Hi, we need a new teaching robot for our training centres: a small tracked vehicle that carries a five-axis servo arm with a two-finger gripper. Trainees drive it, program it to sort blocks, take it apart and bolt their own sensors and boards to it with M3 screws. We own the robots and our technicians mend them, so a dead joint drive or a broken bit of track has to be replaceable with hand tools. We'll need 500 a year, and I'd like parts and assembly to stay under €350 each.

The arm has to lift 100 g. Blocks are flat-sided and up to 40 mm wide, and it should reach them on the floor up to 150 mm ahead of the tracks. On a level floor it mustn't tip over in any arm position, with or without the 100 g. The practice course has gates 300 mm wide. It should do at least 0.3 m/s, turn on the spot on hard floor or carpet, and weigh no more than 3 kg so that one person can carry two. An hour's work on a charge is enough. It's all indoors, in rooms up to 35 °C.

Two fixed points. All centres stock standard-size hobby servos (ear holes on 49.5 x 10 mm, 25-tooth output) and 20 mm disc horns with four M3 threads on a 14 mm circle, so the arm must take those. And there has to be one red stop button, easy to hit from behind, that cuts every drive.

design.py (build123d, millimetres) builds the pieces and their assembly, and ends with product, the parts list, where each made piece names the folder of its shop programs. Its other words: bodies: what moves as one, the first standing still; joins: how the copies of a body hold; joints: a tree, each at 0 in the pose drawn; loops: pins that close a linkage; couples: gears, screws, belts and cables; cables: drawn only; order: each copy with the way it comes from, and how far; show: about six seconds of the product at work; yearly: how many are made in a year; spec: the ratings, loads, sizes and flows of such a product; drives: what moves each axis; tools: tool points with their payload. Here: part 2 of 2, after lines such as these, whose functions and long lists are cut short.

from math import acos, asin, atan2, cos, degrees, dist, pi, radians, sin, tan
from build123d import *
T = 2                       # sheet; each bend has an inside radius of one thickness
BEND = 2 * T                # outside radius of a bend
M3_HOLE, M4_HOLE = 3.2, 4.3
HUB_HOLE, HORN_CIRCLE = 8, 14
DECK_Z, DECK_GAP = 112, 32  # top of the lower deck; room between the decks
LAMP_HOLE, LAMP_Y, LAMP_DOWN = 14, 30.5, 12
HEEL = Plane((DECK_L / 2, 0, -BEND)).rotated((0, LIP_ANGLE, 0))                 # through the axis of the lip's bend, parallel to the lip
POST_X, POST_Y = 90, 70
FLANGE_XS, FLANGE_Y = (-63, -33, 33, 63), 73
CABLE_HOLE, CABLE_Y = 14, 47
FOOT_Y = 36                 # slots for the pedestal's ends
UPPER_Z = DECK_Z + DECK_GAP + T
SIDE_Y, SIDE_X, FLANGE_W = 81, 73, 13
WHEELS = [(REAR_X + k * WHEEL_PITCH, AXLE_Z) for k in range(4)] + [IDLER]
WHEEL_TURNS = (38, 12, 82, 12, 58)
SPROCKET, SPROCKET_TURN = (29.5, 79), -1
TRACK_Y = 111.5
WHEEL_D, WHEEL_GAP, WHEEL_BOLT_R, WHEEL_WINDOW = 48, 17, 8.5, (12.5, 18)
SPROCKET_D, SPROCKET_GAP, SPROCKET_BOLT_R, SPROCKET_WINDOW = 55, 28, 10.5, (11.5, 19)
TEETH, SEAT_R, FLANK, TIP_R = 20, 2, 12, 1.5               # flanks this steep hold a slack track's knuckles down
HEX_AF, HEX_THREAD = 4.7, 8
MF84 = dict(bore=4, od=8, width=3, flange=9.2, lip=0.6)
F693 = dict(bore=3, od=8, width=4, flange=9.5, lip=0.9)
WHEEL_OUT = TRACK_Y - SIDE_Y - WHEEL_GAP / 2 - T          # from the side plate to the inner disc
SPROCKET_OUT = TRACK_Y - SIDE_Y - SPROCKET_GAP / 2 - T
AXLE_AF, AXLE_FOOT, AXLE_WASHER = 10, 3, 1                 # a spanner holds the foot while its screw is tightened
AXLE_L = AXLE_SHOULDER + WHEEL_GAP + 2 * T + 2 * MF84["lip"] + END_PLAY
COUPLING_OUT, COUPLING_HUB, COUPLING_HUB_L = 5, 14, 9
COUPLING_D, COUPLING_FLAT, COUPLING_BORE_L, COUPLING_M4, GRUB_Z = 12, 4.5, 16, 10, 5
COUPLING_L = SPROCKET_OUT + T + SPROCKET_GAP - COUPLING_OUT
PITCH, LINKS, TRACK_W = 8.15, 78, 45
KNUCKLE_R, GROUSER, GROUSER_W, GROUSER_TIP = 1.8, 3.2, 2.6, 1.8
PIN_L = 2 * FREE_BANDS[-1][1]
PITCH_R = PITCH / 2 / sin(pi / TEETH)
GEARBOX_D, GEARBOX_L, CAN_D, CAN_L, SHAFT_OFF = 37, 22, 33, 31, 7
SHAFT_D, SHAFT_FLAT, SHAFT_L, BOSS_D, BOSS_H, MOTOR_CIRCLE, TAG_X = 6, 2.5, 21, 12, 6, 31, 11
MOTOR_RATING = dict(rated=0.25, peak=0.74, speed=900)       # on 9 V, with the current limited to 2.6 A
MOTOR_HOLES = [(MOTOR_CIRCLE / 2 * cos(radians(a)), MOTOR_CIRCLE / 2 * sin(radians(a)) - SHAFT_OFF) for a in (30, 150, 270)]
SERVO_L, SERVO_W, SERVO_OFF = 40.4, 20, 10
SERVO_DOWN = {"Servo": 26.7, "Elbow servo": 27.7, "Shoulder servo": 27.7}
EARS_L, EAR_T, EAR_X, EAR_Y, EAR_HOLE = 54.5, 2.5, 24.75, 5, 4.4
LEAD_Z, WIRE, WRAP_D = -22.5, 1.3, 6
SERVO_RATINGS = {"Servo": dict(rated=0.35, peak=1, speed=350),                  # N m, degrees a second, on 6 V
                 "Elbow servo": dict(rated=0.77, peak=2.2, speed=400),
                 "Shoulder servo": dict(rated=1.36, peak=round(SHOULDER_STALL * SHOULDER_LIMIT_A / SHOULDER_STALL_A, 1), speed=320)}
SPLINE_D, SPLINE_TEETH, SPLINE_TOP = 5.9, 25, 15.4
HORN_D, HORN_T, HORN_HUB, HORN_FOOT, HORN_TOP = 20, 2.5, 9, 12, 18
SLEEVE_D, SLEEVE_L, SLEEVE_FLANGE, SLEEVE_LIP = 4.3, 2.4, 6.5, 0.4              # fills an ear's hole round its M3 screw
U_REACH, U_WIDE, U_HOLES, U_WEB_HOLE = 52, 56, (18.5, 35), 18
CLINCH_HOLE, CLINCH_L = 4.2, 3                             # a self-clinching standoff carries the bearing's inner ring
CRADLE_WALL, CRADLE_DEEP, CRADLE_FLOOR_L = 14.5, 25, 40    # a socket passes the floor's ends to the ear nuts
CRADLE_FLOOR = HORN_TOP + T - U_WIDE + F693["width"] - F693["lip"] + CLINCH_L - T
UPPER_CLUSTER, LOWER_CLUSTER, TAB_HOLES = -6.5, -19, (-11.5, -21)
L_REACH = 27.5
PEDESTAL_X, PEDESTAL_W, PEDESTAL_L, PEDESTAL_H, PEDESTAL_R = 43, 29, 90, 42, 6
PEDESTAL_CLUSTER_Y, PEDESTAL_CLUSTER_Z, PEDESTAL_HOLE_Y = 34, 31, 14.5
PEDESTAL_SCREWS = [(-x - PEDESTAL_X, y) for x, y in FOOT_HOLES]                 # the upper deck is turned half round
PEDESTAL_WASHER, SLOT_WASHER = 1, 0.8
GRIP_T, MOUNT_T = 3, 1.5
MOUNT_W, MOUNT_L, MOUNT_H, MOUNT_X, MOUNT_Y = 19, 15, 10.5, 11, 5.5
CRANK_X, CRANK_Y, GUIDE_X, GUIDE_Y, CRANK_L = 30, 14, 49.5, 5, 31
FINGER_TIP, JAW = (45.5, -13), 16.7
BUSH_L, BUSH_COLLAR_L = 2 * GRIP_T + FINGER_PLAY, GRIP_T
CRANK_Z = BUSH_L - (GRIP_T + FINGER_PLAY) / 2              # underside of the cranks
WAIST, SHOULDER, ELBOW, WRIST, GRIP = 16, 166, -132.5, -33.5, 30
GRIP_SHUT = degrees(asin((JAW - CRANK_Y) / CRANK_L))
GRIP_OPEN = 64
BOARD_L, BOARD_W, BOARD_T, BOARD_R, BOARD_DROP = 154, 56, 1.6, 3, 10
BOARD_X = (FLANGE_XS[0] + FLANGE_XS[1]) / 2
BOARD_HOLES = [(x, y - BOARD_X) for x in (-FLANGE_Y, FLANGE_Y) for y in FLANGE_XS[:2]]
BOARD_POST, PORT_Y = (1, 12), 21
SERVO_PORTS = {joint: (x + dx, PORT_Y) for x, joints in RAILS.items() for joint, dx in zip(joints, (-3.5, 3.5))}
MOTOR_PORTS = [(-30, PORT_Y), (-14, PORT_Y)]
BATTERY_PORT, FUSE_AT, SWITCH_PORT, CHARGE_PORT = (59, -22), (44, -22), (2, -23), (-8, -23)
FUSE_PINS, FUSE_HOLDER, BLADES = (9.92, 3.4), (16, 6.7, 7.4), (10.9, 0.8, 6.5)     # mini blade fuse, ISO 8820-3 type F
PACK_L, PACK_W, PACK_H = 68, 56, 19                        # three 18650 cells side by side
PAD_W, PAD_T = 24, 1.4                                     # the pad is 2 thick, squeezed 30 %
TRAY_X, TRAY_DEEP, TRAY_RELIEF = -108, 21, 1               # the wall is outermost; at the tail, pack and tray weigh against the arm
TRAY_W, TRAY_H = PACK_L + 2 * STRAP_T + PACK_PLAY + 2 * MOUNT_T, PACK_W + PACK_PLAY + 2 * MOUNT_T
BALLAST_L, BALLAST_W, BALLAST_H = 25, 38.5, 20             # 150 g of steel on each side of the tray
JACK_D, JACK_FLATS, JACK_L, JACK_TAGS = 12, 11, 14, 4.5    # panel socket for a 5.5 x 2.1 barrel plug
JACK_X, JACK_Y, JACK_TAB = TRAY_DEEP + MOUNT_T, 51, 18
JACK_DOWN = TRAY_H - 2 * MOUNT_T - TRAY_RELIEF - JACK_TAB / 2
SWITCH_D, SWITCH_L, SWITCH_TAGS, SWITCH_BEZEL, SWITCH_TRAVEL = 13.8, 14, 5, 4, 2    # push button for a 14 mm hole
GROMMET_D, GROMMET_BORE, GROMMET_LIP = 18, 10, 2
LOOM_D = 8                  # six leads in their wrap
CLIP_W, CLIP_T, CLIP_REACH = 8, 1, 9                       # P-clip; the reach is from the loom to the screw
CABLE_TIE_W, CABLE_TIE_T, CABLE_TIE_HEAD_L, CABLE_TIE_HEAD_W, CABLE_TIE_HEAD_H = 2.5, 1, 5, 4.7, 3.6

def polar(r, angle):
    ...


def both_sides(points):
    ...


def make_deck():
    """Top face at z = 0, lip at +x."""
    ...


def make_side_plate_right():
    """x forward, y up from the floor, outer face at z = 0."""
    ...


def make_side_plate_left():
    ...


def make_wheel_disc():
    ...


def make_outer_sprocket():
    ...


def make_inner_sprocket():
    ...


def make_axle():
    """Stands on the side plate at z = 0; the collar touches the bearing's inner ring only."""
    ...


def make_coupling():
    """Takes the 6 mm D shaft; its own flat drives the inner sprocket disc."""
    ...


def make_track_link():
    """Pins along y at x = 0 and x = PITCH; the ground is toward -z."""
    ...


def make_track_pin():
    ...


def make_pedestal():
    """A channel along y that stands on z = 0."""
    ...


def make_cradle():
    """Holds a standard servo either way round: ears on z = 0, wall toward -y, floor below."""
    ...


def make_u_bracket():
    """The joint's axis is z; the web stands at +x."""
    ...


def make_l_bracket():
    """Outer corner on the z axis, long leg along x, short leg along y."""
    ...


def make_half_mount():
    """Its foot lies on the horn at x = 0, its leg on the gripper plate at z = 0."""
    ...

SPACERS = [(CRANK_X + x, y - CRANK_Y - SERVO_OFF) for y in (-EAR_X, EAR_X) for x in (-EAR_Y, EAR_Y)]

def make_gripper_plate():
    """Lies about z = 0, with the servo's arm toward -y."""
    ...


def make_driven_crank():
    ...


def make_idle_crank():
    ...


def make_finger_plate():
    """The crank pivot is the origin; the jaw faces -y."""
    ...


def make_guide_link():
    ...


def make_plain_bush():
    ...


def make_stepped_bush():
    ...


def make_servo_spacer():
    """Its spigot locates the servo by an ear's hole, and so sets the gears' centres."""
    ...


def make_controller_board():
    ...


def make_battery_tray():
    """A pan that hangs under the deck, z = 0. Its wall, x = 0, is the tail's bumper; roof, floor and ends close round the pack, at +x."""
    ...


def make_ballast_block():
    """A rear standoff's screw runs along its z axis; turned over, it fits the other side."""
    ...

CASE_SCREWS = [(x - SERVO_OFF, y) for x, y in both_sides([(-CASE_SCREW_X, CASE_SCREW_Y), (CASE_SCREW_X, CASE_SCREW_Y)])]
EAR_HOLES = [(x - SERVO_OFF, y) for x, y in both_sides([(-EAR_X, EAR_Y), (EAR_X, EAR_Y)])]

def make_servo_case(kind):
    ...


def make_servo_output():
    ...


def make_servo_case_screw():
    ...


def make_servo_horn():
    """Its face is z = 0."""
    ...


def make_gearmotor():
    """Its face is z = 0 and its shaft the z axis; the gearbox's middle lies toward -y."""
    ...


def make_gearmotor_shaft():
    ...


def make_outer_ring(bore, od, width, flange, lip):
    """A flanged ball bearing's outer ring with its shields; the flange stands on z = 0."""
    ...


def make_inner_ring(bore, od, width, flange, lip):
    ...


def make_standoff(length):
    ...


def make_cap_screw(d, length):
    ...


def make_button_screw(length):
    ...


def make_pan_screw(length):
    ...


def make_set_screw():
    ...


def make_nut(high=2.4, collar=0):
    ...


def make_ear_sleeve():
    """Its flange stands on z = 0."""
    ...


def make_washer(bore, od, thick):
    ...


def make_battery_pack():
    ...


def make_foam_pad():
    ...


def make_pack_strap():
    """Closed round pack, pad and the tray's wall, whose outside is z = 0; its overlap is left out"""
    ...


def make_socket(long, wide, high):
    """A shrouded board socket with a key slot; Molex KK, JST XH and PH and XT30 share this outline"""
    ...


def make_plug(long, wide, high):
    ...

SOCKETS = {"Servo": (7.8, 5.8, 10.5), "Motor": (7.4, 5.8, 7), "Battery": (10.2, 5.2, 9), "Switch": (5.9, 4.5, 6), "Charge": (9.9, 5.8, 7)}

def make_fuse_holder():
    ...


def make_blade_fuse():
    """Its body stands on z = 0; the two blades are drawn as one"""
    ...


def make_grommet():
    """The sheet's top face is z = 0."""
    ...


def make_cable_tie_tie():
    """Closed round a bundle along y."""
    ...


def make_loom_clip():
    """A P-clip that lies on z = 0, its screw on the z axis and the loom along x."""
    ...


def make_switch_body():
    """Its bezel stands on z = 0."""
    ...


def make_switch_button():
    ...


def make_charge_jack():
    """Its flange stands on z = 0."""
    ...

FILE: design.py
def make_panel_nut(d, flats, high):
    with BuildPart() as nut:
        with BuildSketch():
            RegularPolygon(flats / 2, 6, major_radius=False)
            Circle(d / 2, mode=Mode.SUBTRACT)
        extrude(amount=high)
    return nut.part


# ================================================================== layout: every copy's place, body and step
PLACES, BODIES, JOINS, JOINTS, DRIVES, ORDER = {}, {"chassis": []}, [], [], [], []
OVER, TURNED = Rot(180, 0, 0), Rot(0, 0, 180)


def point(frame, x=0, y=0, z=0):
    return [round(v, 4) for v in (frame * Pos(x, y, z)).position]


def way(frame, x=0, y=0, z=1):
    return [round(v, 6) for v in (frame * Pos(x, y, z)).position - frame.position]


def place(piece, body, *frames):
    """Records copies of a piece, and gives their names."""
    names = []
    for frame in frames:
        PLACES.setdefault(piece, []).append(frame)
        names.append(f"{piece}-{len(PLACES[piece])}")
    BODIES.setdefault(body, []).extend(names)
    return names


def put(steps, names, toward, travel):
    steps.append({"put": list(names), "from": toward, "travel": travel})
    return names


def fit(steps, piece, body, frames, travel=15, side=1):
    """Places copies that go in along their own z axis."""
    return put(steps, place(piece, body, *frames), way(frames[0], 0, 0, side), travel)


def bolt(steps, screw, body, frames, grip, nut="Nut M3"):
    length = int(screw.rpartition("x")[2])
    fit(steps, screw, body, frames, length + 2)
    fit(steps, nut, body, [f * Pos(0, 0, -grip) * OVER for f in frames], length - grip + 0.5)


def join_group(steps, name, inner, toward, travel):
    steps.append({"group": name, "steps": inner})
    put(steps, ["@" + name], toward, travel)


def hinge(name, on, moves, frame, span=None):
    JOINTS.append({"name": name, "type": "hinge", "on": on, "moves": moves, "at": point(frame), "axis": way(frame), **({"range": span} if span else {})})


def ring_of(frame, radius, count, z=0):
    return [frame * Rot(0, 0, 360 * k / count) * Pos(radius, 0, z) for k in range(count)]


def fit_bearing(steps, kind, seat, outer_body, inner_body, frame):
    rings = place(f"{kind} bearing outer ring", outer_body, frame) + place(f"{kind} bearing inner ring", inner_body, frame)
    put(steps, rings, way(frame), 6)
    JOINS.append([rings[0], seat, "press"])


# ---- running gear
def outward(side, at):
    """A frame on a side plate's outer face, z outward and y up; side is -1 on the right."""
    return Plane((at[0], side * SIDE_Y, at[1]), x_dir=(-side, 0, 0), z_dir=(0, side, 0)).location


def spun(side, at, turn):
    """The same with x at that angle above the forward direction."""
    return outward(side, at) * Rot(0, 0, 90 + side * (90 - turn))


def twin_discs(steps, body, frame, inner, outer, spacer, gap, bolt_r):
    discs = fit(steps, inner, body, [frame])
    fit(steps, spacer, body, ring_of(frame, bolt_r, 3, T))
    fit(steps, "Cap screw M3x8", body, [f * OVER for f in ring_of(frame, bolt_r, 3)])
    discs += fit(steps, outer, body, [frame * Pos(0, 0, T + gap)])
    fit(steps, "Cap screw M3x8", body, ring_of(frame, bolt_r, 3, 2 * T + gap))
    return discs


def track_pins():
    """The pins' (x, z), forward from the sprocket: taut round idler and wheels, with the slack in the rear top run."""
    step = 360 / TEETH
    seats = [SPROCKET_TURN + (k + 0.5) * step for k in (6, 5, 4)]               # the three tooth gaps at the top
    pins = [tuple(c + v for c, v in zip(SPROCKET, polar(PITCH_R, seat))) for seat in seats]
    heading = radians(seats[-1] + step / 2 - 90)
    rollers = [WHEELS[4], WHEELS[3], WHEELS[0], None]

    def turn_to(centre):
        x, z = pins[-1]
        if centre is None:
            return (heading - atan2(pins[0][1] - z, pins[0][0] - x) + 0.5) % (2 * pi) - 0.5
        reach = min((WHEEL_D / 2 + KNUCKLE_R) / dist(centre, (x, z)), 1)
        return (heading - atan2(centre[1] - z, centre[0] - x) - asin(reach) + 0.5) % (2 * pi) - 0.5

    while rollers[0]:
        if turn_to(rollers[1]) <= turn_to(rollers[0]) and dist(rollers[0], pins[-1]) < WHEEL_D:
            rollers.pop(0)
            continue
        heading -= turn_to(rollers[0])
        pins.append((pins[-1][0] + PITCH * cos(heading), pins[-1][1] + PITCH * sin(heading)))
    left, span = LINKS - len(pins) + 1, dist(pins[-1], pins[0])
    low, high = 1e-6, 0.1                                                       # the angle between two slack links
    for _ in range(40):
        sag = (low + high) / 2
        low, high = (sag, high) if PITCH * sin(left * sag / 2) / sin(sag / 2) > span else (low, sag)
    heading = atan2(pins[0][1] - pins[-1][1], pins[0][0] - pins[-1][0]) - (left - 1) * sag / 2
    for k in range(left - 1):
        pins.append((pins[-1][0] + PITCH * cos(heading + k * sag), pins[-1][1] + PITCH * sin(heading + k * sag)))
    return pins


SIDES = {"right": -1, "left": 1}
lower_deck = Pos(0, 0, DECK_Z)
fit(ORDER, "Deck", "chassis", [lower_deck])
fit(ORDER, "Grommet", "chassis", [lower_deck * Pos(0, CABLE_Y, 0)], 8)
for name, side in SIDES.items():
    steps = []
    fit(steps, f"Side plate {name}", "chassis", [Pos(0, side * SIDE_Y, 0) * Rot(90, 0, 0)])
    motor, shaft = outward(side, SPROCKET) * Pos(0, 0, -T), spun(side, SPROCKET, SPROCKET_TURN)
    unit = put(steps, place("Gearmotor", "chassis", motor) + place("Gearmotor shaft", f"{name} sprocket", shaft * Pos(0, 0, -T)), [0, -side, 0], 25)
    DRIVES.append({"joint": f"{name} track", "by": unit, **MOTOR_RATING})
    fit(steps, "Cap screw M3x5", "chassis", [motor * Pos(x, y, T) for x, y in MOTOR_HOLES])
    fit(steps, "Axle", "chassis", [outward(side, at) for at in WHEELS])
    slotted, *fixed = [outward(side, at) * Pos(0, 0, -T) * OVER for at in WHEELS]
    fit(steps, "Axle washer", "chassis", [slotted])
    fit(steps, "Cap screw M4x8", "chassis", [slotted * Pos(0, 0, AXLE_WASHER), *fixed])
    join_group(ORDER, f"{name} frame", steps, [0, 0, -1], 30)
flange_holes = lambda xs: [lower_deck * Pos(x, y, 0) for x, y in both_sides([(x, FLANGE_Y) for x in xs])]
bolt(ORDER, "Cap screw M3x8", "chassis", flange_holes(FLANGE_XS[2:]), 2 * T)
fit(ORDER, "Cap screw M3x8", "chassis", flange_holes(FLANGE_XS[:2]))
fit(ORDER, "Board standoff", "chassis", [f * Pos(0, 0, -2 * T) * OVER for f in flange_holes(FLANGE_XS[:2])], 6)

# ---- controller and battery
board = Plane((BOARD_X, 0, DECK_Z - 2 * T - BOARD_DROP), x_dir=(0, 1, 0), z_dir=(0, 0, -1)).location
on_board = lambda at, turn=0: board * Pos(*at, BOARD_T) * Rot(0, 0, turn)
PORTS = {"Servo": [on_board(at, 90) for at in SERVO_PORTS.values()], "Motor": [on_board(at) for at in MOTOR_PORTS],
         "Switch": [on_board(SWITCH_PORT)], "Charge": [on_board(CHARGE_PORT)], "Battery": [on_board(BATTERY_PORT)]}
steps = []
fit(steps, "Controller board", "chassis", [board])
sockets = {kind: fit(steps, f"{kind} socket", "chassis", frames) for kind, frames in PORTS.items()}
holder = fit(steps, "Fuse holder", "chassis", [on_board(FUSE_AT)])
JOINS += [[copy, "Controller board-1", "solder"] for copy in sum(sockets.values(), holder)]
fit(steps, "Board post", "chassis", [board * Pos(*BOARD_POST) * OVER])
fit(steps, "Pan screw M3x6", "chassis", [on_board(BOARD_POST)])
join_group(ORDER, "controller", steps, [-1, 0, 0], 110)
fit(ORDER, "Pan screw M3x6", "chassis", [on_board(at) for at in BOARD_HOLES], 8)
tray = Pos(TRAY_X, 0, DECK_Z - T)
jack = tray * Plane.YZ.location * Pos(-JACK_Y, -JACK_DOWN, JACK_X) * Rot(0, 180, 0)
pack_wall = tray * Plane.YZ.location * Pos(0, MOUNT_T + PACK_W / 2 - TRAY_H)
pack = pack_wall * Pos(0, 0, MOUNT_T + PAD_T)
steps = []
fit(steps, "Battery tray", "chassis", [tray])
fit(steps, "Foam pad", "chassis", [pack_wall * Pos(0, 0, MOUNT_T)], 20)
fit(steps, "Charge jack", "chassis", [jack], 22)
fit(steps, "Charge jack nut", "chassis", [jack * Pos(0, 0, -MOUNT_T) * OVER], 20)
fit(steps, "Battery pack", "chassis", [pack], 25)
steps.append({"put": place("Pack strap", "chassis", pack_wall), "in_place": "wound"})
join_group(ORDER, "tray", steps, [-1, 0, 0], 50)
posts = [Pos(x, y, DECK_Z) for x, y in both_sides([(-POST_X, POST_Y), (POST_X, POST_Y)])]
fit(ORDER, "Deck standoff", "chassis", posts)
hung = [f * Pos(0, 0, -T - MOUNT_T - BALLAST_H / 2) for f in posts[:2]]         # ballast, under the tray's ears
put(ORDER, place("Ballast block", "chassis", hung[0], hung[1] * OVER), [-1, 0, 0], 45)
fit(ORDER, "Cap screw M3x30", "chassis", [f * Pos(0, 0, -T - MOUNT_T - BALLAST_H) * OVER for f in posts[:2]], 32)
fit(ORDER, "Cap screw M3x8", "chassis", [f * Pos(0, 0, -T) * OVER for f in posts[2:]])
JOINS += [["Foam pad-1", "Battery tray-1", "glue"], ["Pack strap-1", "Battery tray-1", "tie"], ["Pack strap-1", "Battery pack-1", "tie"]]
JOINS.append([*fit(ORDER, "Blade fuse", "chassis", [on_board(FUSE_AT) * Pos(0, 0, FUSE_HOLDER[2])], 10), *holder, "press"])
for kind, frames in PORTS.items():
    JOINS += [[plug, socket, "press"] for plug, socket in zip(fit(ORDER, f"{kind} plug", "chassis", frames, 10), sockets[kind])]

# ---- sprockets, wheels and tracks
PINS, RUNNING_GEAR = track_pins(), []
for name, side in SIDES.items():
    body, shaft = f"{name} sprocket", spun(side, SPROCKET, SPROCKET_TURN)
    fit(ORDER, "Coupling", body, [shaft * Pos(0, 0, COUPLING_OUT)], 20)
    fit(ORDER, "Set screw M3x4", body, [shaft * Pos(SHAFT_FLAT + 4, 0, COUPLING_OUT + GRUB_Z) * Rot(0, 90, 0)], 6)
    steps = []
    twin_discs(steps, body, shaft * Pos(0, 0, SPROCKET_OUT), "Inner sprocket", "Outer sprocket", "Sprocket spacer", SPROCKET_GAP, SPROCKET_BOLT_R)
    join_group(ORDER, body, steps, way(shaft), 40)
    fit(ORDER, "Cap screw M4x8", body, [shaft * Pos(0, 0, COUPLING_OUT + COUPLING_L + T)])
    hinge(f"{name} track", "chassis", body, Pos(SPROCKET[0], side * TRACK_Y, SPROCKET[1]) * Rot(-90, 0, 0))
    for k, (at, turn) in enumerate(zip(WHEELS, WHEEL_TURNS), 1):
        body, hub, steps = f"{name} wheel {k}", spun(side, at, turn) * Pos(0, 0, WHEEL_OUT), []
        discs = twin_discs(steps, body, hub, "Wheel disc", "Wheel disc", "Wheel spacer", WHEEL_GAP, WHEEL_BOLT_R)
        for disc, face in zip(discs, (hub * OVER, hub * Pos(0, 0, 2 * T + WHEEL_GAP))):
            fit_bearing(steps, "Wheel", disc, body, "chassis", face)
        join_group(ORDER, body, steps, way(hub), 30)
        hinge(body, "chassis", body, Pos(at[0], side * TRACK_Y, at[1]) * Rot(-90, 0, 0))
        RUNNING_GEAR.append(body)
    fit(ORDER, "Washer M2", "chassis", [outward(side, at) * Pos(0, 0, AXLE_L) for at in WHEELS])
    fit(ORDER, "Cap screw M2x6", "chassis", [outward(side, at) * Pos(0, 0, AXLE_L + 0.3) for at in WHEELS])
    runs = list(zip(PINS, PINS[1:] + PINS[:1]))
    links = place("Track link", "chassis", *[Plane((a[0], side * TRACK_Y, a[1]), x_dir=(b[0] - a[0], 0, b[1] - a[1]), z_dir=(b[1] - a[1], 0, a[0] - b[0])).location for a, b in runs])
    ORDER += [{"put": some, "in_place": "wound"} for some in (links[::2], links[1::2])]
    pins = fit(ORDER, "Track pin", "chassis", [outward(side, b) * Pos(0, 0, TRACK_Y - SIDE_Y + PIN_L / 2) for a, b in runs], PIN_L + 2)
    JOINS += [[pin, link, "press"] for pin, link in zip(pins, links)] + [[pin, link, "linked"] for pin, link in zip(pins, links[1:] + links[:1])]
    RUNNING_GEAR.append(f"{name} track")

# ---- arm: each servo's frame, and its horn's frame with x along the bracket that it turns
HALF = U_WIDE / 2
pedestal = Pos(PEDESTAL_X, 0, UPPER_Z)
waist_servo = pedestal * Pos(PEDESTAL_W / 2 + CRADLE_WALL, -SERVO_OFF, PEDESTAL_CLUSTER_Z - LOWER_CLUSTER) * Rot(0, 0, -90)
waist_horn = waist_servo * Rot(0, 0, 90 + WAIST) * Pos(0, 0, HORN_TOP)
shoulder_servo = waist_horn * Pos(2 * SERVO_OFF, UPPER_CLUSTER, T + CRADLE_WALL) * Rot(90, 0, 0)
shoulder_horn = shoulder_servo * Rot(0, 0, SHOULDER) * Pos(0, 0, HORN_TOP)
elbow_horn = shoulder_horn * Pos(2 * U_REACH, 0, 0) * TURNED
elbow_servo = elbow_horn * Pos(0, 0, -HORN_TOP) * Rot(0, 0, ELBOW)
l_corner = elbow_servo * Pos(-2 * SERVO_OFF - L_REACH, CRADLE_WALL + T, UPPER_CLUSTER) * OVER
wrist_horn = elbow_servo * Pos(-2 * SERVO_OFF - L_REACH - U_REACH, 0, UPPER_CLUSTER + HALF - T)
wrist_servo = wrist_horn * Pos(0, 0, -HORN_TOP) * Rot(0, 0, WRIST)
roll_servo = wrist_servo * Pos(LOWER_CLUSTER - 2 * SERVO_OFF, -2 * CRADLE_WALL, UPPER_CLUSTER + SERVO_OFF) * Rot(0, -90, 0)
roll_horn = roll_servo * Pos(0, 0, HORN_TOP)
hand = roll_horn * Rot(0, -90, 0)
grip_servo = hand * Pos(CRANK_X, -CRANK_Y, CRANK_Z - HORN_TOP) * Rot(0, 0, 90)
grip_horn = grip_servo * Rot(0, 0, -90 - GRIP) * Pos(0, 0, HORN_TOP)
hinge("waist", "chassis", "turret", waist_horn, [-90 - WAIST, 90 - WAIST])
hinge("shoulder", "turret", "upper arm", shoulder_horn, [-SHOULDER, 180 - SHOULDER])
hinge("elbow", "upper arm", "forearm", elbow_horn, [-135 - ELBOW, 45 - ELBOW])
hinge("wrist", "forearm", "wrist", wrist_horn, [-90 - WRIST, 90 - WRIST])
hinge("roll", "wrist", "hand", roll_horn, [-90, 90])
hinge("grip", "hand", "driven crank", grip_horn * OVER, [GRIP_SHUT - GRIP, GRIP_OPEN - GRIP])


def fit_cradle(steps, body, servo, turned=False, pivot=True):
    frame = servo * Pos(-SERVO_OFF, 0, 0) * Rot(0, 0, 180 * turned)
    cradle = place("Cradle", body, frame)
    own = [{"put": cradle}]
    if pivot:
        JOINS.append([*fit(own, "Clinch standoff M3x3", body, [servo * Pos(0, 0, CRADLE_FLOOR + T) * OVER], 5, -1), *cradle, "press"])
    steps += own
    return frame


def wall_holes(cradle, x, z, angles):
    """Screw heads on the inside of a cradle's wall, round one of its clusters."""
    return [cradle * Pos(x + dx, T - CRADLE_WALL, z + dz) * Rot(-90, 0, 0) for dx, dz in (polar(HORN_CIRCLE / 2, a) for a in angles)]


def servo_with_horn(joint, body, output_body, servo, horn):
    kind = {"shoulder": "Shoulder servo", "elbow": "Elbow servo"}.get(joint, "Servo")       # stronger, on the same ears
    unit = place(f"{kind} case", body, servo) + place(f"{kind} output", output_body, horn * Pos(0, 0, -HORN_TOP))
    DRIVES.append({"joint": joint, "by": unit, **SERVO_RATINGS[kind]})
    steps = [{"put": unit + place(f"{kind} case screw", body, *[servo * Pos(x, y, 1.6 - SERVO_DOWN[kind]) * OVER for x, y in CASE_SCREWS])}]
    fit(steps, "Servo horn", output_body, [horn], 6)
    return steps


def fit_servo(steps, name, body, output_body, servo, horn, turned=False):
    join_group(steps, f"{name} servo", servo_with_horn(name, body, output_body, servo, horn), way(servo, 0, -1 if turned else 1, 0), 30)
    ears = [servo * Pos(x, y, EAR_T) for x, y in EAR_HOLES]
    fit(steps, "Ear sleeve", body, ears, 5)
    bolt(steps, "Cap screw M3x10", body, [ear * Pos(0, 0, SLEEVE_LIP) for ear in ears], SLEEVE_LIP + EAR_T + T)


u_at = lambda horn: horn * Pos(0, 0, T - HALF)
far_leg = lambda horn: horn * Pos(0, 0, T - U_WIDE) * OVER                      # its outer face, z outward


def u_with_bearing(body, cradle_body, horn):
    """The bearing is pressed into the bare U, with an anvil under the leg."""
    bracket = place("U bracket", body, u_at(horn))
    steps = [{"put": bracket}]
    fit_bearing(steps, "Pivot", *bracket, body, cradle_body, far_leg(horn))
    return steps


def close_joint(steps, bracket_body, cradle_body, horn, screws=True):
    """The bearing's inner ring is screwed to the cradle's standoff, the near leg to the horn."""
    fit(steps, "Button screw M3x8", cradle_body, [far_leg(horn) * Pos(0, 0, F693["lip"])], 10)
    fit(steps, "Cap screw M3x6", bracket_body, [horn], 8)
    if screws:
        fit(steps, "Cap screw M3x5", bracket_body, ring_of(horn, HORN_CIRCLE / 2, 4, T), 8)


upper_deck = Pos(0, 0, UPPER_Z) * TURNED                                        # the arm is built up on this deck
arm = [{"put": place("Deck", "chassis", upper_deck)}]
switch = upper_deck * HEEL.location * Pos(LAMP_DOWN, -LAMP_Y, BEND)             # the stop: in the rear lip, above the tracks
put(arm, place("Main switch", "chassis", switch) + place("Main switch button", "switch button", switch), way(switch), 22)
fit(arm, "Main switch nut", "chassis", [switch * Pos(0, 0, -T) * OVER], 18)
fit(arm, "Grommet", "chassis", [Pos(0, CABLE_Y, UPPER_Z)], 8)

steps = []                                                                      # pedestal and waist
waist_cradle = fit_cradle(steps, "chassis", waist_servo)
put(steps, place("Pedestal", "chassis", pedestal), [-1, 0, 0], 10)
bolt(steps, "Button screw M3x8", "chassis", wall_holes(waist_cradle, 0, LOWER_CLUSTER, (0, 90, 180)), 2 * T)
fit_servo(steps, "waist", "chassis", "turret", waist_servo, waist_horn)
join_group(steps, "waist U", u_with_bearing("turret", "chassis", waist_horn), way(waist_horn, 1, 0, 0), 40)
close_joint(steps, "turret", "chassis", waist_horn, screws=False)
join_group(arm, "waist", steps, [0, 0, 1], 20)
rows, feet = ([pedestal * Pos(x, y, T) for x, y in both_sides(holes)] for holes in (PEDESTAL_SCREWS, [(0, FOOT_Y)]))
under_deck = Pos(0, 0, -2 * T) * OVER                                           # a washer seats every nut
fit(arm, "Washer M3", "chassis", [f * under_deck for f in rows], 10)
bolt(arm, "Cap screw M3x8", "chassis", rows, 2 * T + 0.5)
fit(arm, "Pedestal washer", "chassis", feet, 10)
fit(arm, "Slot washer", "chassis", [f * under_deck for f in feet], 10)
bolt(arm, "Cap screw M3x10", "chassis", [f * Pos(0, 0, PEDESTAL_WASHER) for f in feet], PEDESTAL_WASHER + 2 * T + SLOT_WASHER)

steps = []                                                                      # turret and shoulder
shoulder_cradle = fit_cradle(steps, "turret", shoulder_servo)
join_group(arm, "shoulder cradle", steps, [0, 0, 1], 10)
fit(arm, "Button screw M3x8", "turret", ring_of(waist_horn, HORN_CIRCLE / 2, 4, 2 * T), 10)
fit_servo(arm, "shoulder", "turret", "upper arm", shoulder_servo, shoulder_horn)

steps = u_with_bearing("upper arm", "turret", shoulder_horn)                    # upper arm: two Us back to back
join_group(steps, "elbow U", u_with_bearing("upper arm", "forearm", elbow_horn), way(shoulder_horn, 1, 0, 0), 10)
web_of = lambda horn: u_at(horn) * Pos(U_REACH - T, 0, 0) * Rot(0, -90, 0)
bolt(steps, "Cap screw M3x8", "upper arm", ring_of(web_of(shoulder_horn), HORN_CIRCLE / 2, 4), 2 * T)
clips = [far_leg(shoulder_horn) * Pos(x, 0, 0) * TURNED for x in (2 * U_REACH - U_HOLES[1], U_HOLES[1])]      # for the loom
fit(steps, "Loom clip", "upper arm", clips)
bolt(steps, "Button screw M3x8", "upper arm", [clip * Pos(0, 0, -T) * OVER for clip in clips], T + 2 * CLIP_T)
join_group(arm, "upper arm", steps, way(shoulder_horn, 0, -1, 0), 40)
close_joint(arm, "upper arm", "turret", shoulder_horn)

forearm, steps = [{"put": place("L bracket", "forearm", l_corner)}], []         # forearm: L, U and cradle
join_group(forearm, "forearm U", u_with_bearing("forearm", "wrist", wrist_horn), way(elbow_servo, -1, 0, 0), 10)
bolt(forearm, "Button screw M3x8", "forearm", [f * Pos(0, 0, -2 * T) * OVER for f in ring_of(web_of(wrist_horn), HORN_CIRCLE / 2, 4)], 2 * T)
elbow_cradle = fit_cradle(steps, "forearm", elbow_servo, turned=True)
join_group(forearm, "elbow cradle", steps, way(elbow_servo, 0, -1, 0), 30)
bolt(forearm, "Button screw M3x8", "forearm", wall_holes(elbow_cradle, SERVO_OFF, UPPER_CLUSTER, (0, 90, 180, 270)), 2 * T)
fit_servo(forearm, "elbow", "forearm", "upper arm", elbow_servo, elbow_horn, turned=True)
join_group(arm, "forearm", forearm, way(shoulder_horn, 0, -1, 0), 60)
close_joint(arm, "upper arm", "forearm", elbow_horn)

wrist = []                                                                      # wrist: two cradles wall to wall
wrist_cradle = fit_cradle(wrist, "wrist", wrist_servo)
roll_cradle = roll_servo * Pos(-SERVO_OFF, 0, 0) * TURNED
put(wrist, place("Cradle", "wrist", roll_cradle), way(wrist_servo, 0, -1, 0), 10)
bolt(wrist, "Button screw M3x6", "wrist", wall_holes(roll_cradle, 0, LOWER_CLUSTER, (0, 180)), 2 * T, "Thin nut M3")
fit_servo(wrist, "wrist", "wrist", "forearm", wrist_servo, wrist_horn)
fit_servo(wrist, "roll", "wrist", "hand", roll_servo, roll_horn, turned=True)
fit(wrist, "Cap screw M3x6", "hand", [roll_horn], 8)
mounts = [hand * Pos(0, 0, GRIP_T / 2), hand * OVER * Pos(0, 0, GRIP_T / 2)]
put(wrist, place("Half mount", "hand", *mounts), way(hand, 1, 0, 0), 10)
fit(wrist, "Pan screw M3x4", "hand", ring_of(roll_horn, HORN_CIRCLE / 2, 2, MOUNT_T), 8)
join_group(arm, "wrist", wrist, way(wrist_horn, -1, 0, 0), 60)
close_joint(arm, "forearm", "wrist", wrist_horn)

# ---- gripper: side -1 is the driven finger, beside the servo
gripper, LOOPS = [{"put": place("Gripper plate", "hand", hand)}], []

fit(gripper, "Servo spacer", "hand", [hand * Pos(x, y, -GRIP_T / 2) * OVER for x, y in SPACERS])
fit(gripper, "Pan screw M3x8", "hand", [hand * Pos(x, y, GRIP_T / 2) for x, y in SPACERS])
steps = servo_with_horn("grip", "hand", "driven crank", grip_servo, grip_horn)
put(gripper, steps[0]["put"], way(grip_servo, 0, 0, -1), 25)
under_ears = [grip_servo * Pos(x, y, 0) * OVER for x, y in EAR_HOLES]
fit(gripper, "Washer M3", "hand", under_ears)
fit(gripper, "Cap screw M3x6", "hand", [ear * Pos(0, 0, 0.5) for ear in under_ears], 10)
gripper += steps[1:]
fit(gripper, "Cap screw M3x6", "driven crank", [grip_horn], 8)
fit(gripper, "Driven crank", "driven crank", [grip_horn])
fit(gripper, "Washer M3", "driven crank", ring_of(grip_horn, HORN_CIRCLE / 2, 2, GRIP_T))
fit(gripper, "Pan screw M3x6", "driven crank", ring_of(grip_horn, HORN_CIRCLE / 2, 2, GRIP_T + 0.5))
idle_pivot = hand * Pos(CRANK_X, CRANK_Y, GRIP_T / 2)
fit(gripper, "Stepped bush", "hand", [idle_pivot])
fit(gripper, "Idle crank", "idle crank", [hand * Pos(CRANK_X, CRANK_Y, CRANK_Z + GRIP_T) * Rot(0, 0, GRIP) * OVER], 10, -1)
fit(gripper, "Washer M3", "hand", [idle_pivot * Pos(0, 0, BUSH_L)])
bolt(gripper, "Pan screw M3x16", "hand", [idle_pivot * Pos(0, 0, BUSH_L + 0.5)], BUSH_L + GRIP_T + 0.5, "Lock nut M3")
hinge("idle crank", "hand", "idle crank", idle_pivot, [GRIP_SHUT - GRIP, GRIP_OPEN - GRIP])
for name, side in (("driven", -1), ("idle", 1)):
    crank, finger, guide = (f"{name} {part}" for part in ("crank", "finger", "guide"))
    dx, dy = polar(CRANK_L, side * GRIP)
    root = hand * Pos(CRANK_X + dx, side * CRANK_Y + dy, 0)
    ends = [hand * Pos(GUIDE_X + k * dx, side * GUIDE_Y + k * dy, CRANK_Z) for k in (0, 1)]
    steps = []
    for z in (0, GRIP_T):
        put(steps, place("Finger plate", finger, root * Pos(0, 0, z) * Rot(90 - side * 90, 0, 0)), way(hand), 10)
    bolt(steps, "Pan screw M3x10", finger, [root * Pos(FINGER_TIP[0], side * FINGER_TIP[1], 1.5 * GRIP_T)], 2 * GRIP_T)
    join_group(gripper, finger, steps, way(hand, 0, 0, -1), 12)
    fit(gripper, "Plain bush", crank, [root * Pos(0, 0, CRANK_Z) * OVER])
    fit(gripper, "Washer M3", crank, [root * Pos(0, 0, CRANK_Z - BUSH_L) * OVER])
    bolt(gripper, "Pan screw M3x16", crank, [root * Pos(0, 0, CRANK_Z + GRIP_T)], GRIP_T + BUSH_L + 0.5, "Lock nut M3")
    fit(gripper, "Stepped bush", guide, [ends[0] * OVER], 10, -1)
    fit(gripper, "Plain bush", guide, [ends[1] * OVER], 10, -1)
    fit(gripper, "Guide link", guide, [ends[0] * Rot(0, 0, side * GRIP)])
    fit(gripper, "Guide link", guide, [ends[0] * Rot(0, 0, side * GRIP) * Pos(0, 0, -BUSH_L) * OVER], 10)
    bolt(gripper, "Pan screw M3x16", guide, [end * Pos(0, 0, T) for end in ends], BUSH_L + 2 * T, "Lock nut M3")
    hinge(finger, crank, finger, root)
    hinge(guide, "hand", guide, ends[0])
    LOOPS.append({"between": [finger, guide], "at": point(ends[1]), "axis": way(hand)})
join_group(arm, "gripper", gripper, way(hand, 1, 0, 0), 20)
bolt(arm, "Pan screw M3x10", "hand", [hand * Pos(x, y, GRIP_T / 2 + MOUNT_T) for x, y in both_sides([(MOUNT_X, MOUNT_Y)])], GRIP_T + 2 * MOUNT_T)

JOINTS.append({"name": "main switch", "type": "slide", "on": "chassis", "moves": "switch button", "at": point(switch), "axis": way(switch, 0, 0, -1),
               "range": [0, SWITCH_TRAVEL], "holds_by": ["Main switch-1", "Main switch button-1"]})
join_group(ORDER, "upper deck", arm, [0, 0, 1], 40)
fit(ORDER, "Cap screw M3x8", "chassis", [f * Pos(0, 0, DECK_GAP + T) for f in posts], 10)

# ---- ties: one keeps a pull on the loom from the plugs, one loops through the pedestal and keeps the waist lead out of the swinging U
loom_tie = Pos(0, CABLE_Y, DECK_Z - T - GROMMET_LIP - CABLE_TIE_HEAD_W / 2) * TURNED * Rot(90, 0, 0)
lead_tie = pedestal * Plane((PEDESTAL_W / 2 - T - 0.5, PEDESTAL_L / 2, PEDESTAL_CLUSTER_Z), x_dir=(0, -1, 0), z_dir=(1, 0, 0)).location
ORDER.append({"put": place("Cable tie", "chassis", loom_tie, lead_tie), "in_place": "tied"})
JOINS += [["Grommet-1", "Deck-1", "snap"], ["Grommet-2", "Deck-2", "snap"], ["Cable tie-2", "Pedestal-1", "linked"]]

# ---- cables: a route is a list of (body, point); on the arm, x is the turret's forward and y its left
turret = Pos(*point(waist_servo)[:2], 0) * Rot(0, 0, WAIST)
CABLES = []


def on_arm(body, *points):
    return [(body, Vector(point(turret, *p))) for p in points]


def on_chassis(*points):
    return [("chassis", Vector(p)) for p in points]


def lay(route, d, finishes, across=(0, 0, 1), start=None, end=None):
    """Wires side by side along a route; across is the way that they lie at its start."""
    points, across = [p for _, p in route], Vector(across)
    runs = [(b - a) / (b - a).length ** 2 for a, b in zip(points, points[1:])]  # the shorter of two runs leads the heading between them
    headings = [Vector(h).normalized() for h in (start or runs[0], *[a + b for a, b in zip(runs, runs[1:])], end or runs[-1])]
    wires = [{"d": d, "finish": finish, "through": []} for finish in finishes]
    for (body, p), heading in zip(route, headings):
        across = (across - heading * across.dot(heading)).normalized()
        for k, wire in enumerate(wires):
            wire["through"].append([body, [round(v, 2) for v in p + across * d * (k - (len(wires) - 1) / 2)], [round(v, 3) for v in heading]])
    CABLES.extend(wires)


def through_clip(clip):
    return [("upper arm", Vector(point(clip, x, CLIP_REACH, LOOM_D / 2 + CLIP_T))) for x in (-CLIP_W / 2, CLIP_W / 2)]


def at_plug(kind, k=0, x=0):
    return Vector(point(PORTS[kind][k], x, 0, SOCKETS[kind][2] + 5.5))


# The loom is fast in the two clips and at the tie under the deck. Its free lengths, and the most that the ranges need round the brackets:
# gripper to wrap 100 (75), wrap's mouth to first clip 250 (190), second clip to deck 265 (210). The slack bows out sideways
LOOM = (on_arm("wrist", (43, -38, 328), (30, -37, 325), (13, -34, 325.5), (-4, -24, 326.5))
        + on_arm("forearm", (-22, -4, 325), (-38, 22, 319), (-52, 50, 306), (-61, 71, 281))
        + on_arm("upper arm", (-72, 66, 258), (-71, 45, 245.5)) + through_clip(clips[0]) + through_clip(clips[1]) + on_arm("upper arm", (8, 45, 226))
        + on_arm("turret", (25, 82, 223))
        + on_chassis((41, 110, 212), (18, 126, 186), (-2, 105, 171), (-5, 70, 171), (-1, 50, 161), (0, CABLE_Y, UPPER_Z - 3), (0, CABLE_Y, DECK_Z - 12)))
THICK_FROM = 9                                                                  # the wrap widens where the elbow's lead joins
LEADS = {                                                                       # from each servo to the point where it joins the loom
    "waist": ("chassis", waist_servo, on_chassis((80, -33, 172), (96, -29, 171.5), (107, -14, 173), (105, 2, 176), (93, 16, 180), (78, 30, 183), (63, 33, 191),
                                                 (53, 37, 191), point(lead_tie, 0, -6, -1.5), point(lead_tie, 0, 4, -1.5), (47, 54, 164), (30, 72, 168), (8, 78, 171)), 19),
    "shoulder": ("turret", shoulder_servo, on_arm("turret", (38, 19, 226), (37, 24, 216), (36, 38, 214.5), (32, 60, 220)), 15),     # under the swinging leg
    "elbow": ("forearm", elbow_servo, on_arm("forearm", (-97, 24, 245), (-97, 42, 248)) + on_arm("upper arm", (-89, 60, 254), (-78, 60, 254)), 9),
    "wrist": ("wrist", wrist_servo, on_arm("wrist", (-18, 10, 308)) + on_arm("forearm", (-23, -4, 301), (-33, -5, 294), (-37, 10, 297), (-42, 27, 301), (-52, 50, 298)), 7),
    "roll": ("wrist", roll_servo, on_arm("wrist", (22, -31, 341), (31, -35, 345), (42, -37, 348.5), (49, -38, 343), (48.5, -38, 334)), 0),
    "grip": ("hand", grip_servo, on_arm("hand", (87, -57, 338), (80, -76, 337.5), (68, -83, 335)) + on_arm("wrist", (58, -72, 332), (54, -49, 331)), 0),
}
for k, joint in enumerate(SERVO_PORTS):
    body, servo, route, joins_at = LEADS[joint]
    plug, slot = at_plug("Servo", k), Vector(*polar(0.8, 60 * k))
    inside = [(on, p + slot) for on, p in LOOM[joins_at:]]
    tail = on_chassis(plug * 0.25 + LOOM[-1][1] * 0.75 - (0, 0, 18), plug + (9, 0, -12), plug)
    grommet = Vector(point(servo, SERVO_L / 2 - SERVO_OFF + 2, 0, LEAD_Z))
    leaves = (Vector(way(servo, 1, 0, 0)) + (route[0][1] - grommet).normalized()).normalized()
    lay([(body, grommet)] + route + inside + tail, WIRE, ("#6b3320 plastic", "#d2281e plastic", "#f58a1e plastic"), way(servo, 0, -1, 0), leaves, (0, 0, 1))
lay(LOOM, WRAP_D, ["#e8dade plastic"], end=(0, 0, -1))
CABLES.append({**CABLES[-1], "d": LOOM_D, "through": CABLES[-1]["through"][THICK_FROM:]})
for pole, finish in ((1, "red plastic"), (-1, "black plastic")):
    for k, (side, motor) in enumerate(zip(SIDES.values(), PLACES["Gearmotor"])):
        tag, plug = Vector(point(motor, pole * TAG_X, -SHAFT_OFF, -GEARBOX_L - CAN_L - 5)), at_plug("Motor", k, 1.25 * pole)
        lay(on_chassis(tag, tag + (-9, -side * 12, -4 + pole), plug + (14, 0, -15), plug), 1.6, [finish], start=way(motor, 0, 0, -1), end=(0, 0, 1))
    tag, plug = Vector(point(jack, 0, 2 * pole - 2, -JACK_L - JACK_TAGS)), at_plug("Charge", 0, 2.5 * pole)
    lay(on_chassis(tag, tag + (9, 10, 0), plug + (5, -6, -15), plug), 1.4, [finish], start=way(jack, 0, 0, -1), end=(0, 0, 1))
    tag, plug = Vector(point(switch, 0, -2.5 * pole, -SWITCH_L - SWITCH_TAGS)), at_plug("Switch", 0, pole)
    down = [Vector(x, CABLE_Y + 0.6 * pole, DECK_Z + z) for x, z in ((-35, 16), (-9, 11), (-3.5, -1), (-3.5, -12))]         # through the lower grommet
    lay(on_chassis(tag, tag + (18, 4, 0), *down, plug + (50, 12, -18), plug + (12, 0, -16), plug), 1.2, [finish], start=way(switch, 0, 0, -1), end=(0, 0, 1))
plug, pack_end = at_plug("Battery"), Vector(point(pack, PACK_L / 2 - 5, -PACK_W / 4, PACK_H))
lay(on_chassis(pack_end, pack_end + (12, 6, -3), plug + (0, -9, -21), plug + (0, 0, -10), plug), 2.2, ("red rubber", "black rubber"), start=(1, 0, 0), end=(0, 0, 1))


def copies(name, piece):
    return [at * piece for at in PLACES[name]]


if __name__ == "__main__":
    assembly = Compound(children=[
        *copies("Deck", make_deck()),  # Deck
        *copies("Side plate right", make_side_plate_right()),  # Side plate right
        *copies("Side plate left", make_side_plate_left()),  # Side plate left
        *copies("Wheel disc", make_wheel_disc()),  # Wheel disc
        *copies("Inner sprocket", make_inner_sprocket()),  # Inner sprocket
        *copies("Outer sprocket", make_outer_sprocket()),  # Outer sprocket
        *copies("Axle", make_axle()),  # Axle
        *copies("Coupling", make_coupling()),  # Coupling
        *copies("Track link", make_track_link()),  # Track link
        *copies("Track pin", make_track_pin()),  # Track pin
        *copies("Pedestal", make_pedestal()),  # Pedestal
        *copies("Cradle", make_cradle()),  # Cradle
        *copies("U bracket", make_u_bracket()),  # U bracket
        *copies("L bracket", make_l_bracket()),  # L bracket
        *copies("Half mount", make_half_mount()),  # Half mount
        *copies("Gripper plate", make_gripper_plate()),  # Gripper plate
        *copies("Driven crank", make_driven_crank()),  # Driven crank
        *copies("Idle crank", make_idle_crank()),  # Idle crank
        *copies("Finger plate", make_finger_plate()),  # Finger plate
        *copies("Guide link", make_guide_link()),  # Guide link
        *copies("Plain bush", make_plain_bush()),  # Plain bush
        *copies("Stepped bush", make_stepped_bush()),  # Stepped bush
        *copies("Servo spacer", make_servo_spacer()),  # Servo spacer
        *copies("Controller board", make_controller_board()),  # Controller board
        *copies("Battery tray", make_battery_tray()),  # Battery tray
        *copies("Ballast block", make_ballast_block()),  # Ballast block
        *copies("Servo case", make_servo_case("Servo")),  # Servo case
        *copies("Servo output", make_servo_output()),  # Servo output
        *copies("Servo case screw", make_servo_case_screw()),  # Servo case screw
        *copies("Elbow servo case", make_servo_case("Elbow servo")),  # Elbow servo case
        *copies("Elbow servo output", make_servo_output()),  # Elbow servo output
        *copies("Elbow servo case screw", make_servo_case_screw()),  # Elbow servo case screw
        *copies("Shoulder servo case", make_servo_case("Shoulder servo")),  # Shoulder servo case
        *copies("Shoulder servo output", make_servo_output()),  # Shoulder servo output
        *copies("Shoulder servo case screw", make_servo_case_screw()),  # Shoulder servo case screw
        *copies("Servo horn", make_servo_horn()),  # Servo horn
        *copies("Ear sleeve", make_ear_sleeve()),  # Ear sleeve
        *copies("Gearmotor", make_gearmotor()),  # Gearmotor
        *copies("Gearmotor shaft", make_gearmotor_shaft()),  # Gearmotor shaft
        *copies("Wheel bearing outer ring", make_outer_ring(**MF84)),  # Wheel bearing outer ring
        *copies("Wheel bearing inner ring", make_inner_ring(**MF84)),  # Wheel bearing inner ring
        *copies("Pivot bearing outer ring", make_outer_ring(**F693)),  # Pivot bearing outer ring
        *copies("Pivot bearing inner ring", make_inner_ring(**F693)),  # Pivot bearing inner ring
        *copies("Wheel spacer", make_standoff(WHEEL_GAP)),  # Wheel spacer
        *copies("Sprocket spacer", make_standoff(SPROCKET_GAP)),  # Sprocket spacer
        *copies("Deck standoff", make_standoff(DECK_GAP)),  # Deck standoff
        *copies("Board standoff", make_standoff(BOARD_DROP)),  # Board standoff
        *copies("Board post", make_standoff(BOARD_DROP + T)),  # Board post
        *copies("Battery pack", make_battery_pack()),  # Battery pack
        *copies("Foam pad", make_foam_pad()),  # Foam pad
        *copies("Pack strap", make_pack_strap()),  # Pack strap
        *copies("Servo socket", make_socket(*SOCKETS["Servo"])),  # Servo socket
        *copies("Servo plug", make_plug(*SOCKETS["Servo"])),  # Servo plug
        *copies("Motor socket", make_socket(*SOCKETS["Motor"])),  # Motor socket
        *copies("Motor plug", make_plug(*SOCKETS["Motor"])),  # Motor plug
        *copies("Battery socket", make_socket(*SOCKETS["Battery"])),  # Battery socket
        *copies("Battery plug", make_plug(*SOCKETS["Battery"])),  # Battery plug
        *copies("Switch socket", make_socket(*SOCKETS["Switch"])),  # Switch socket
        *copies("Switch plug", make_plug(*SOCKETS["Switch"])),  # Switch plug
        *copies("Charge socket", make_socket(*SOCKETS["Charge"])),  # Charge socket
        *copies("Charge plug", make_plug(*SOCKETS["Charge"])),  # Charge plug
        *copies("Fuse holder", make_fuse_holder()),  # Fuse holder
        *copies("Blade fuse", make_blade_fuse()),  # Blade fuse
        *copies("Grommet", make_grommet()),  # Grommet
        *copies("Cable tie", make_cable_tie_tie()),  # Cable tie
        *copies("Loom clip", make_loom_clip()),  # Loom clip
        *copies("Main switch", make_switch_body()),  # Main switch
        *copies("Main switch button", make_switch_button()),  # Main switch button
        *copies("Main switch nut", make_panel_nut(SWITCH_D, 17, 3)),  # Main switch nut
        *copies("Charge jack", make_charge_jack()),  # Charge jack
        *copies("Charge jack nut", make_panel_nut(JACK_D, 14, 4.3)),  # Charge jack nut
        *copies("Cap screw M2x6", make_cap_screw(2, 6)),  # Cap screw M2x6
        *copies("Cap screw M3x5", make_cap_screw(3, 5)),  # Cap screw M3x5
        *copies("Cap screw M3x6", make_cap_screw(3, 6)),  # Cap screw M3x6
        *copies("Cap screw M3x8", make_cap_screw(3, 8)),  # Cap screw M3x8
        *copies("Cap screw M3x10", make_cap_screw(3, 10)),  # Cap screw M3x10
        *copies("Cap screw M3x30", make_cap_screw(3, 30)),  # Cap screw M3x30
        *copies("Cap screw M4x8", make_cap_screw(4, 8)),  # Cap screw M4x8
        *copies("Button screw M3x6", make_button_screw(6)),  # Button screw M3x6
        *copies("Button screw M3x8", make_button_screw(8)),  # Button screw M3x8
        *copies("Pan screw M3x4", make_pan_screw(4)),  # Pan screw M3x4
        *copies("Pan screw M3x6", make_pan_screw(6)),  # Pan screw M3x6
        *copies("Pan screw M3x8", make_pan_screw(8)),  # Pan screw M3x8
        *copies("Pan screw M3x10", make_pan_screw(10)),  # Pan screw M3x10
        *copies("Pan screw M3x16", make_pan_screw(16)),  # Pan screw M3x16
        *copies("Set screw M3x4", make_set_screw()),  # Set screw M3x4
        *copies("Nut M3", make_nut()),  # Nut M3
        *copies("Lock nut M3", make_nut(collar=1.6)),  # Lock nut M3
        *copies("Thin nut M3", make_nut(1.5)),  # Thin nut M3
        *copies("Clinch standoff M3x3", make_washer(3, CLINCH_HOLE, CLINCH_L)),  # Clinch standoff M3x3
        *copies("Washer M2", make_washer(2.2, 5, 0.3)),  # Washer M2
        *copies("Washer M3", make_washer(3.2, 7, 0.5)),  # Washer M3
        *copies("Axle washer", make_washer(M4_HOLE, 12, AXLE_WASHER)),  # Axle washer
        *copies("Pedestal washer", make_washer(3.2, 15, PEDESTAL_WASHER)),  # Pedestal washer
        *copies("Slot washer", make_washer(3.2, 9, SLOT_WASHER)),  # Slot washer
    ])


def made(name, material, finish, **more):
    return {name: {"folder": name.lower().replace(" ", "_"), "material": material, "finish": finish, **more}}


def bought(name, sold_as, material, finish, grams, threads=()):
    return {name: {"bought": sold_as, "material": material, "finish": finish, "grams": grams, **({"threads": list(threads)} if threads else {})}}


def tapped(start, end, d=3, pitch=0.5):
    return {"male": False, "d": d, "pitch": pitch, "from": list(start), "to": list(end)}


def standoff(name, length):
    threads = [tapped((0, 0, 0), (0, 0, min(HEX_THREAD, length / 2))), tapped((0, 0, length), (0, 0, max(length - HEX_THREAD, length / 2)))]
    return bought(name, f"hexagon standoff M3 x {length}, female-female, {HEX_AF} across flats, brass", "brass", "brass", round(0.12 * length, 1), threads)


def servo_unit(name, sold_as, grams):
    return {**bought(f"{name} case", sold_as, "pa6, glass-filled", "black plastic", grams - 1.8),
            **bought(f"{name} output", sold_as, "brass", "brass", 1.2, [tapped((0, 0, SPLINE_TOP), (0, 0, SPLINE_TOP - 6))]),
            **bought(f"{name} case screw", sold_as, "steel", "nickel", 0.15)}


SHEET_PIECES = ["Deck", "Side plate right", "Side plate left", "Wheel disc", "Inner sprocket", "Outer sprocket", "Pedestal", "Cradle", "U bracket",
                "L bracket", "Half mount", "Gripper plate", "Driven crank", "Idle crank", "Finger plate", "Guide link", "Battery tray"]
STANDARDS = {"Cap screw": "ISO4762", "Button screw": "ISO7380", "Pan screw": "ISO7045", "Set screw": "ISO4026", "Nut": "ISO4032",
             "Thin nut": "ISO4035", "Lock nut": "ISO10511", "Clinch standoff": "STANDOFF", "Washer": "ISO7089"}
GEARMOTOR = "gear motor 37 mm, 9 V, 150 rpm, 0.3 N m, 0.9 N m and 3 A at stall"
SWITCH = "latching push button switch for a 14 mm hole, DS-428 type, red, 125 V 3 A"
JACK = "two-pole panel socket for a 5.5 x 2.1 power plug, M12, 24 V 2 A"
PIECES = {}
for entry in (
    *[made(name, "aluminium 5052-H32", "anodised aluminium") for name in SHEET_PIECES],
    made("Axle", "stainless steel 303", "stainless steel"),
    made("Coupling", "aluminium 6061-T6", "aluminium"),
    made("Track link", "acetal (POM)", "black plastic"),                        # keeps its pitch in damp air
    made("Track pin", "cold-heading steel C10C", "blackened steel"),
    made("Plain bush", "brass C360", "brass"),
    made("Stepped bush", "brass C360", "brass"),
    made("Servo spacer", "aluminium 6061-T6", "aluminium"),
    made("Controller board", "FR4", "white plastic"),
    made("Ballast block", "mild steel S235", "zinc steel"),
    servo_unit("Servo", "MG996R-class servo, 6 V 2.5 A, 55 g, metal gears, 1 N m, with a 900 mm lead", 55),
    servo_unit("Elbow servo", "DS3225-class digital servo, 6 V 2.5 A, 60 g, metal gears, 2.2 N m, with a 900 mm lead", 60),
    servo_unit("Shoulder servo", "DS3240-class digital servo, 6 V 3.5 A, 62 g, steel gears, 3.9 N m, with a 900 mm lead", 62),
    bought("Ear sleeve", "flanged sleeve (compression limiter) for M3, 4.3 x 2.4, flange 6.5, brass", "brass", "nickel", 0.2),
    bought("Servo horn", "servo horn, aluminium disc 20 mm, 25 teeth, 4 x M3 on 14", "aluminium", "aluminium", 2.1,
           [tapped((x, y, 0), (x, y, -HORN_T)) for x, y in (polar(HORN_CIRCLE / 2, a) for a in (0, 90, 180, 270))]),
    bought("Gearmotor", GEARMOTOR, "steel", "zinc steel", 153, [tapped((x, y, 0), (x, y, -5)) for x, y in MOTOR_HOLES]),
    bought("Gearmotor shaft", GEARMOTOR, "steel", "steel", 7),
    bought("Wheel bearing outer ring", "flanged ball bearing MF84ZZ 4 x 8 x 3", "bearing steel", "steel", 0.45),
    bought("Wheel bearing inner ring", "flanged ball bearing MF84ZZ 4 x 8 x 3", "bearing steel", "steel", 0.2),
    bought("Pivot bearing outer ring", "flanged ball bearing F693ZZ 3 x 8 x 4", "bearing steel", "steel", 0.7),
    bought("Pivot bearing inner ring", "flanged ball bearing F693ZZ 3 x 8 x 4", "bearing steel", "steel", 0.25),
    standoff("Wheel spacer", WHEEL_GAP),
    standoff("Sprocket spacer", SPROCKET_GAP),
    standoff("Deck standoff", DECK_GAP),
    standoff("Board standoff", BOARD_DROP),
    standoff("Board post", BOARD_DROP + T),
    bought("Battery pack", "lithium-ion battery pack 3S 18650, 11.1 V 2.5 Ah 20 A, with protection board, balancer and thermistor inside", "lithium-ion cells",
           "blue plastic", 155),
    bought("Foam pad", "self-adhesive foam pad 24 x 38 x 2", "foam", "black foam", 0.2),
    bought("Pack strap", "hook-and-loop battery strap 15 x 250", "woven fabric", "black fabric", 1.9),
    bought("Servo socket", "Molex KK 254 header with friction lock, 3 pins, 4 A", "pa6", "white plastic", 0.4),
    bought("Servo plug", "Molex KK 254 keyed crimp plug, 3 pins, 4 A", "pa6", "white plastic", 0.5),
    bought("Motor socket", "JST XH header, 2 pins, 3 A", "pa6", "white plastic", 0.3),
    bought("Motor plug", "JST XH plug, 2 pins, 3 A", "pa6", "white plastic", 0.3),
    bought("Battery socket", "XT30 board socket, 15 A, 30 A peak", "pa6", "yellow plastic", 1),
    bought("Battery plug", "XT30 plug, 15 A, 30 A peak", "pa6", "yellow plastic", 1),
    bought("Switch socket", "JST PH header, 2 pins, 2 A", "pa6", "white plastic", 0.1),
    bought("Switch plug", "JST PH plug, 2 pins, 2 A", "pa6", "white plastic", 0.1),
    bought("Charge socket", "JST XH header, 3 pins, 3 A", "pa6", "white plastic", 0.3),
    bought("Charge plug", "JST XH plug, 3 pins, 3 A", "pa6", "white plastic", 0.3),
    bought("Fuse holder", "board holder for a mini blade fuse, Keystone 3568, 20 A", "pa6", "black plastic", 1.5),
    bought("Blade fuse", "mini blade fuse 10 A, 32 V", "pa6", "red plastic", 0.6),
    bought("Grommet", "rubber grommet for a 14 mm hole, 14 x 10, 2 mm panel", "rubber", "black rubber", 1.1),
    bought("Cable tie", "cable tie 2.5 x 100, nylon, 80 N", "pa66", "white plastic", 0.3),
    bought("Loom clip", "nylon P-clip 8 mm, 8 wide, M3", "pa66", "white plastic", 0.4),
    bought("Main switch", SWITCH, "pa6", "black plastic", 3, [{**tapped((0, 0, 0), (0, 0, -SWITCH_L), SWITCH_D, 1), "male": True}]),
    bought("Main switch button", SWITCH, "abs", "red plastic", 0.6),
    bought("Main switch nut", SWITCH, "pa6", "black plastic", 0.4, [tapped((0, 0, 0), (0, 0, 3), SWITCH_D, 1)]),
    bought("Charge jack", JACK, "pa6, glass-filled", "black plastic", 2.4, [{**tapped((0, 0, 0), (0, 0, -JACK_L), JACK_D, 1), "male": True}]),
    bought("Charge jack nut", JACK, "brass, nickel-plated", "nickel", 2.1, [tapped((0, 0, 0), (0, 0, 4.3), JACK_D, 1)]),
    bought("Axle washer", "large washer ISO7093 M4, 12 x 1, stainless", "stainless steel", "stainless steel", 0.8),
    bought("Pedestal washer", "penny washer M3, 15 x 1, stainless", "stainless steel", "stainless steel", 1.3),
    bought("Slot washer", "large washer ISO7093 M3, 9 x 0.8, stainless", "stainless steel", "stainless steel", 0.35),
    {name: {"bought": f"{STANDARDS[kind]} {size}", "finish": "stainless steel"} for name in PLACES for kind, _, size in [name.rpartition(" ")] if kind in STANDARDS},
):
    PIECES.update(entry)

product = {
    "name": "Tracked chassis with servo arm",
    "yearly": 500,
    "pieces": PIECES,
    # The links rest two days after moulding. Each rear axle is then slid in its slot until the long top run sags 3 to 5 mm at 20 C, and clamped;
    # at 35 C the slack is 1.3 mm, and the knuckles need 1.9 to clear the teeth. Here the axle is fixed in the middle
    "bodies": BODIES,
    # Plugs and fuse hold by their contacts' springs ("press"), the pad by its adhesive ("glue"), the strap by its hooks ("tie")
    "joins": JOINS,
    "joints": JOINTS,
    "loops": LOOPS,
    "couples": [{"follows": "idle crank", "drive": "grip", "ratio": 1, "between": ["Idle crank-1", "Driven crank-1"]}],
    "drives": DRIVES,
    # The front road wheels are the pivot; the centre of mass stays behind them in every pose, with the payload too. For slopes and stops, the
    # controller works it out from the joint angles, with 100 g counted whenever the grip's shunt shows a hold, and keeps it 10 behind those wheels,
    # or 25 while the tracks run; their ramp of 1 m/s2 takes 15 of that at most. So 100 g goes to full reach straight ahead while the robot stands,
    # with 12.7 in hand, and is drawn in before it drives. The tilt sensor adds the slope to the sum, and a sudden pitch of 2 degrees draws the arm in;
    # the shoulder's current shows a heavier load, which is set down again.
    "tools": [{"on": "Finger plate-1", "at": point(hand, CRANK_X + polar(CRANK_L, GRIP)[0] + FINGER_TIP[0], 0, GRIP_T / 2), "payload_kg": 0.1}],

    # Supply: 3S pack, 11.1 V (9 to 12.6) 20 A -> 16 AWG pair -> XT30 -> 10 A blade fuse -> P-MOSFET -> VSW. Work draws up to 5 A; all eight
    #   drives stalled would draw 15 A and blow the fuse. There are no brakes, encoders, fans or outside sensors.
    # Stop: the red main switch holds the MOSFET's gate by a 26 AWG pair and a JST PH plug; it cuts both motors and all six servos.
    # Charging: 12.6 V 1 A charger -> charge jack -> 22 AWG pair -> JST XH -> 1.1 A resettable fuse -> blade fuse -> pack, whose own board
    #   balances the cells and reads the thermistor. With its XT30 pulled and two screws out, the pack comes off to the rear in its tray.
    # VSERVO1 to 4: 6 V 5 A each, from VSW by a TPS565208: grip; roll and wrist; waist and elbow (each 2.5 A at stall); shoulder (3.5 A).
    #   Each servo has its driver and potentiometer inside, and one 22 AWG lead: brown ground, red supply, orange pulse from the ESP32.
    #   The leads are cut to length, 380 to 780, and crimped to KK plugs. A resettable fuse (1.1 A, shoulder 1.5 A, grip 0.75 A) guards each lead.
    # Grip: a shunt and an INA180 give its current to the ESP32, which stops closing at 0.6 A and then eases to 0.35 A: 2.3 N a jaw, 2.1 W, a rise
    #   of under 30 K. A stall, 2 A or more, trips its fuse.
    # Arm: VSERVO2 to 4 each pass a shunt to an INA3221, and stay off until the ESP32 has set its limits and raised ARM_ON.
    #   The ESP32 ramps every move and backs the shoulder off at 1.4 A. At 1.6 A, taken over 16 ms, the INA3221 itself cuts the shoulder's
    #   converter: 1.8 N m, which puts 135 MPa in the waist cradle's ears, against a yield of 193.
    #   Duty: each rail may average 0.5 A over 3 minutes (3 W, a rise of 40 K at most). 100 g at full reach is held for 30 s, then the arm folds;
    #   folded, with the hand hanging, it carries 100 g for good. A rail over 1.5 A for a second is a blocked joint, and ARM_ON drops.
    # Track motors: 9 V by PWM, 3 A at stall, each from VSW by a DRV8871 (6.5 V at least, limited to 2.6 A), a 1.1 A resettable fuse,
    #   a JST XH plug and a 22 AWG pair.
    # +3V3: 0.2 A, 0.5 A in peaks, from VSERVO1 by an AMS1117, for the ESP32, both current monitors and the ADXL343 tilt sensor.
    "cables": CABLES,
    # Screws without a lock nut get a medium threadlocker that is safe on plastics, except those on the board.
    "order": ORDER,
    "show": [{"move": {**{joint: 360 for joint in RUNNING_GEAR}, "shoulder": -50, "elbow": 30}, "seconds": 1.3},
             {"move": {"shoulder": -121, "elbow": 12, "wrist": 19, "roll": 90, "grip": 32}, "seconds": 1.3},
             {"move": {"grip": -10}, "seconds": 0.5},
             {"move": {"shoulder": -80, "elbow": 35, "wrist": -5, "waist": -80}, "seconds": 1.3},
             {"move": {"grip": 32}, "seconds": 0.4},
             {"move": {"waist": 0, "shoulder": 0, "elbow": 0, "wrist": 0, "roll": 0, "grip": 0}, "seconds": 1.4}],
    "spec": {"grams": 2560, "volts": 11.1, "watts": 15, "run_hours": 1},         # the mass is an estimate
}
